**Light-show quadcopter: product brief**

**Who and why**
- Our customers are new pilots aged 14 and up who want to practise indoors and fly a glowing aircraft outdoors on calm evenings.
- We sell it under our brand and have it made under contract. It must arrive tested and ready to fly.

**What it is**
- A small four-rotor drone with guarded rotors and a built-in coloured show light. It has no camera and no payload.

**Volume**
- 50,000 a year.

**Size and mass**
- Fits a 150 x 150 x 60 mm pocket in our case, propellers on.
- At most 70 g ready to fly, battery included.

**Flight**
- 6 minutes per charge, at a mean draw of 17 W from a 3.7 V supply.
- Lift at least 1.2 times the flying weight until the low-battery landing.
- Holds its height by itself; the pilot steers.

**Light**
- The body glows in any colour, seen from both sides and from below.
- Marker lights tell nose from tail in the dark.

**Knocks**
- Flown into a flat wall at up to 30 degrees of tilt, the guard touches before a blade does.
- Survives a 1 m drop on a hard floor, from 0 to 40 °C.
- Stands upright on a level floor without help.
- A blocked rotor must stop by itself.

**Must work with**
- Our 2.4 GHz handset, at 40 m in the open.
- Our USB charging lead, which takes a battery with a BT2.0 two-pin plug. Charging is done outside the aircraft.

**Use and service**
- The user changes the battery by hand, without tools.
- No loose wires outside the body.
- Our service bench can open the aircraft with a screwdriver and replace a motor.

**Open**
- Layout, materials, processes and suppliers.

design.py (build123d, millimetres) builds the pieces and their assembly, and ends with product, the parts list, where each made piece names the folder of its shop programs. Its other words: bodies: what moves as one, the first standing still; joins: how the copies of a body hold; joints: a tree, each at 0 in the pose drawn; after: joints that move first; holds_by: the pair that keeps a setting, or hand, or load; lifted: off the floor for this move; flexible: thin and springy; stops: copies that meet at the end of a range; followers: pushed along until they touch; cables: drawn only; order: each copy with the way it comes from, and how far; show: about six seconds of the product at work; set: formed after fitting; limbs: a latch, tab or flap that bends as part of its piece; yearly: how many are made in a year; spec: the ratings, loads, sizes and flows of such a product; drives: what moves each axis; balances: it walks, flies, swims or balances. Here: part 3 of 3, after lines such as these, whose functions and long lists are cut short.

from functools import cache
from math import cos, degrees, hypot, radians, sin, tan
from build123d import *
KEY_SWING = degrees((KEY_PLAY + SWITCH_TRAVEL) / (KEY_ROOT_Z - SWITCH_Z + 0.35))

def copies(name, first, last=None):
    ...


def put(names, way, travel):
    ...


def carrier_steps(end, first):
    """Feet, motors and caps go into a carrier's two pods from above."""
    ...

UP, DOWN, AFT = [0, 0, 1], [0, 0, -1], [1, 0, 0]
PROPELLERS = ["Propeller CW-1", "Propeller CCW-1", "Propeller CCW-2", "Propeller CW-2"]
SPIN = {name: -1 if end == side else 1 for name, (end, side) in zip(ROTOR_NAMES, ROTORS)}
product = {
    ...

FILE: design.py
    # Each plug hangs on its leads from the start, and is listed where it is plugged in. The cell goes in last, as the user puts it in.
    "order": [
        {"group": "rear drive", "steps": [*carrier_steps("Rear", 3), put(copies("Tail lamp", 1, 2), UP, 10)]},
        {"group": "front drive", "steps": [*carrier_steps("Front", 1), {"put": copies("Head lamp", 1, 2), "path": [[4, 0, 0], [0, 0, 10]]}]},
        {"group": "controller", "steps": [{"put": ["Flight board-1"]},
                                          put(copies("Motor socket", 1, 4) + copies("Lamp socket", 1, 3) + ["Barometer-1"], UP, 10),
                                          put(["Barometer foam-1"], UP, 10)]},
        {"group": "show light", "steps": [{"put": ["Light board-1"]}, put(["Power switch-1", "Switch plunger-1"], UP, 10)]},
        {"group": "belly", "steps": [{"put": ["Belly-1"]}, {"put": ["Power key-1"], "path": [[0, 6, 0], [0, 0, 25]]}]},
        {"group": "battery", "steps": [{"put": ["Cell-1", "Cell protection-1"]}, put(["Pull tab-1"], DOWN, 20), put(["Cell pad-1"], [-1, 0, 0], 10)]},
        {"group": "battery leads", "steps": [{"put": ["Battery socket-1"]}, put(["Battery plug-1"], AFT, 10)]},
        {"put": ["Frame-1"]},
        put(["@rear drive"], DOWN, 40),
        put(copies("Short screw", 1, 8), DOWN, 15),
        put(["@front drive"], DOWN, 30),
        put(copies("Long screw", 1, 4), DOWN, 25),
        put(["@controller"], DOWN, 35),
        put(["Battery tray-1"], DOWN, 30),
        put(copies("Short screw", 9, 11), DOWN, 30),
        put(["@show light"], DOWN, 20),
        put(copies("Short screw", 12, 13), DOWN, 15),
        put(copies("Motor plug", 1, 4) + copies("Lamp plug", 1, 3), UP, 20),
        put(["Nose dome-1"], UP, 20),
        put(["Canopy-1"], UP, 25),
        put(copies("Short screw", 14, 15), DOWN, 45),
        put(["@belly"], DOWN, 40),
        put(copies("Short screw", 16, 19), DOWN, 35),
        put(PROPELLERS, UP, 25),
        put(["@battery"], AFT, 75),
        put(["@battery leads"], AFT, 30),
        put(["Battery door-1"], AFT, 35),
        put(["Hinge pin-1"], [0, 1, 0], 25),
    ],
    "show": [
        {"move": {"power key": KEY_SWING}, "seconds": 0.4},
        {"move": {"power key": 0}, "light": True, "seconds": 0.4},
        {"move": {name: 720 * way for name, way in SPIN.items()}, "light": True, "seconds": 1.5},
        {"move": {name: 6480 * way for name, way in SPIN.items()}, "light": True, "seconds": 4, "steady": True},
    ],
    "spec": {"grams": 65, "volts": 3.7, "watts": 17, "run_hours": 0.1},
}
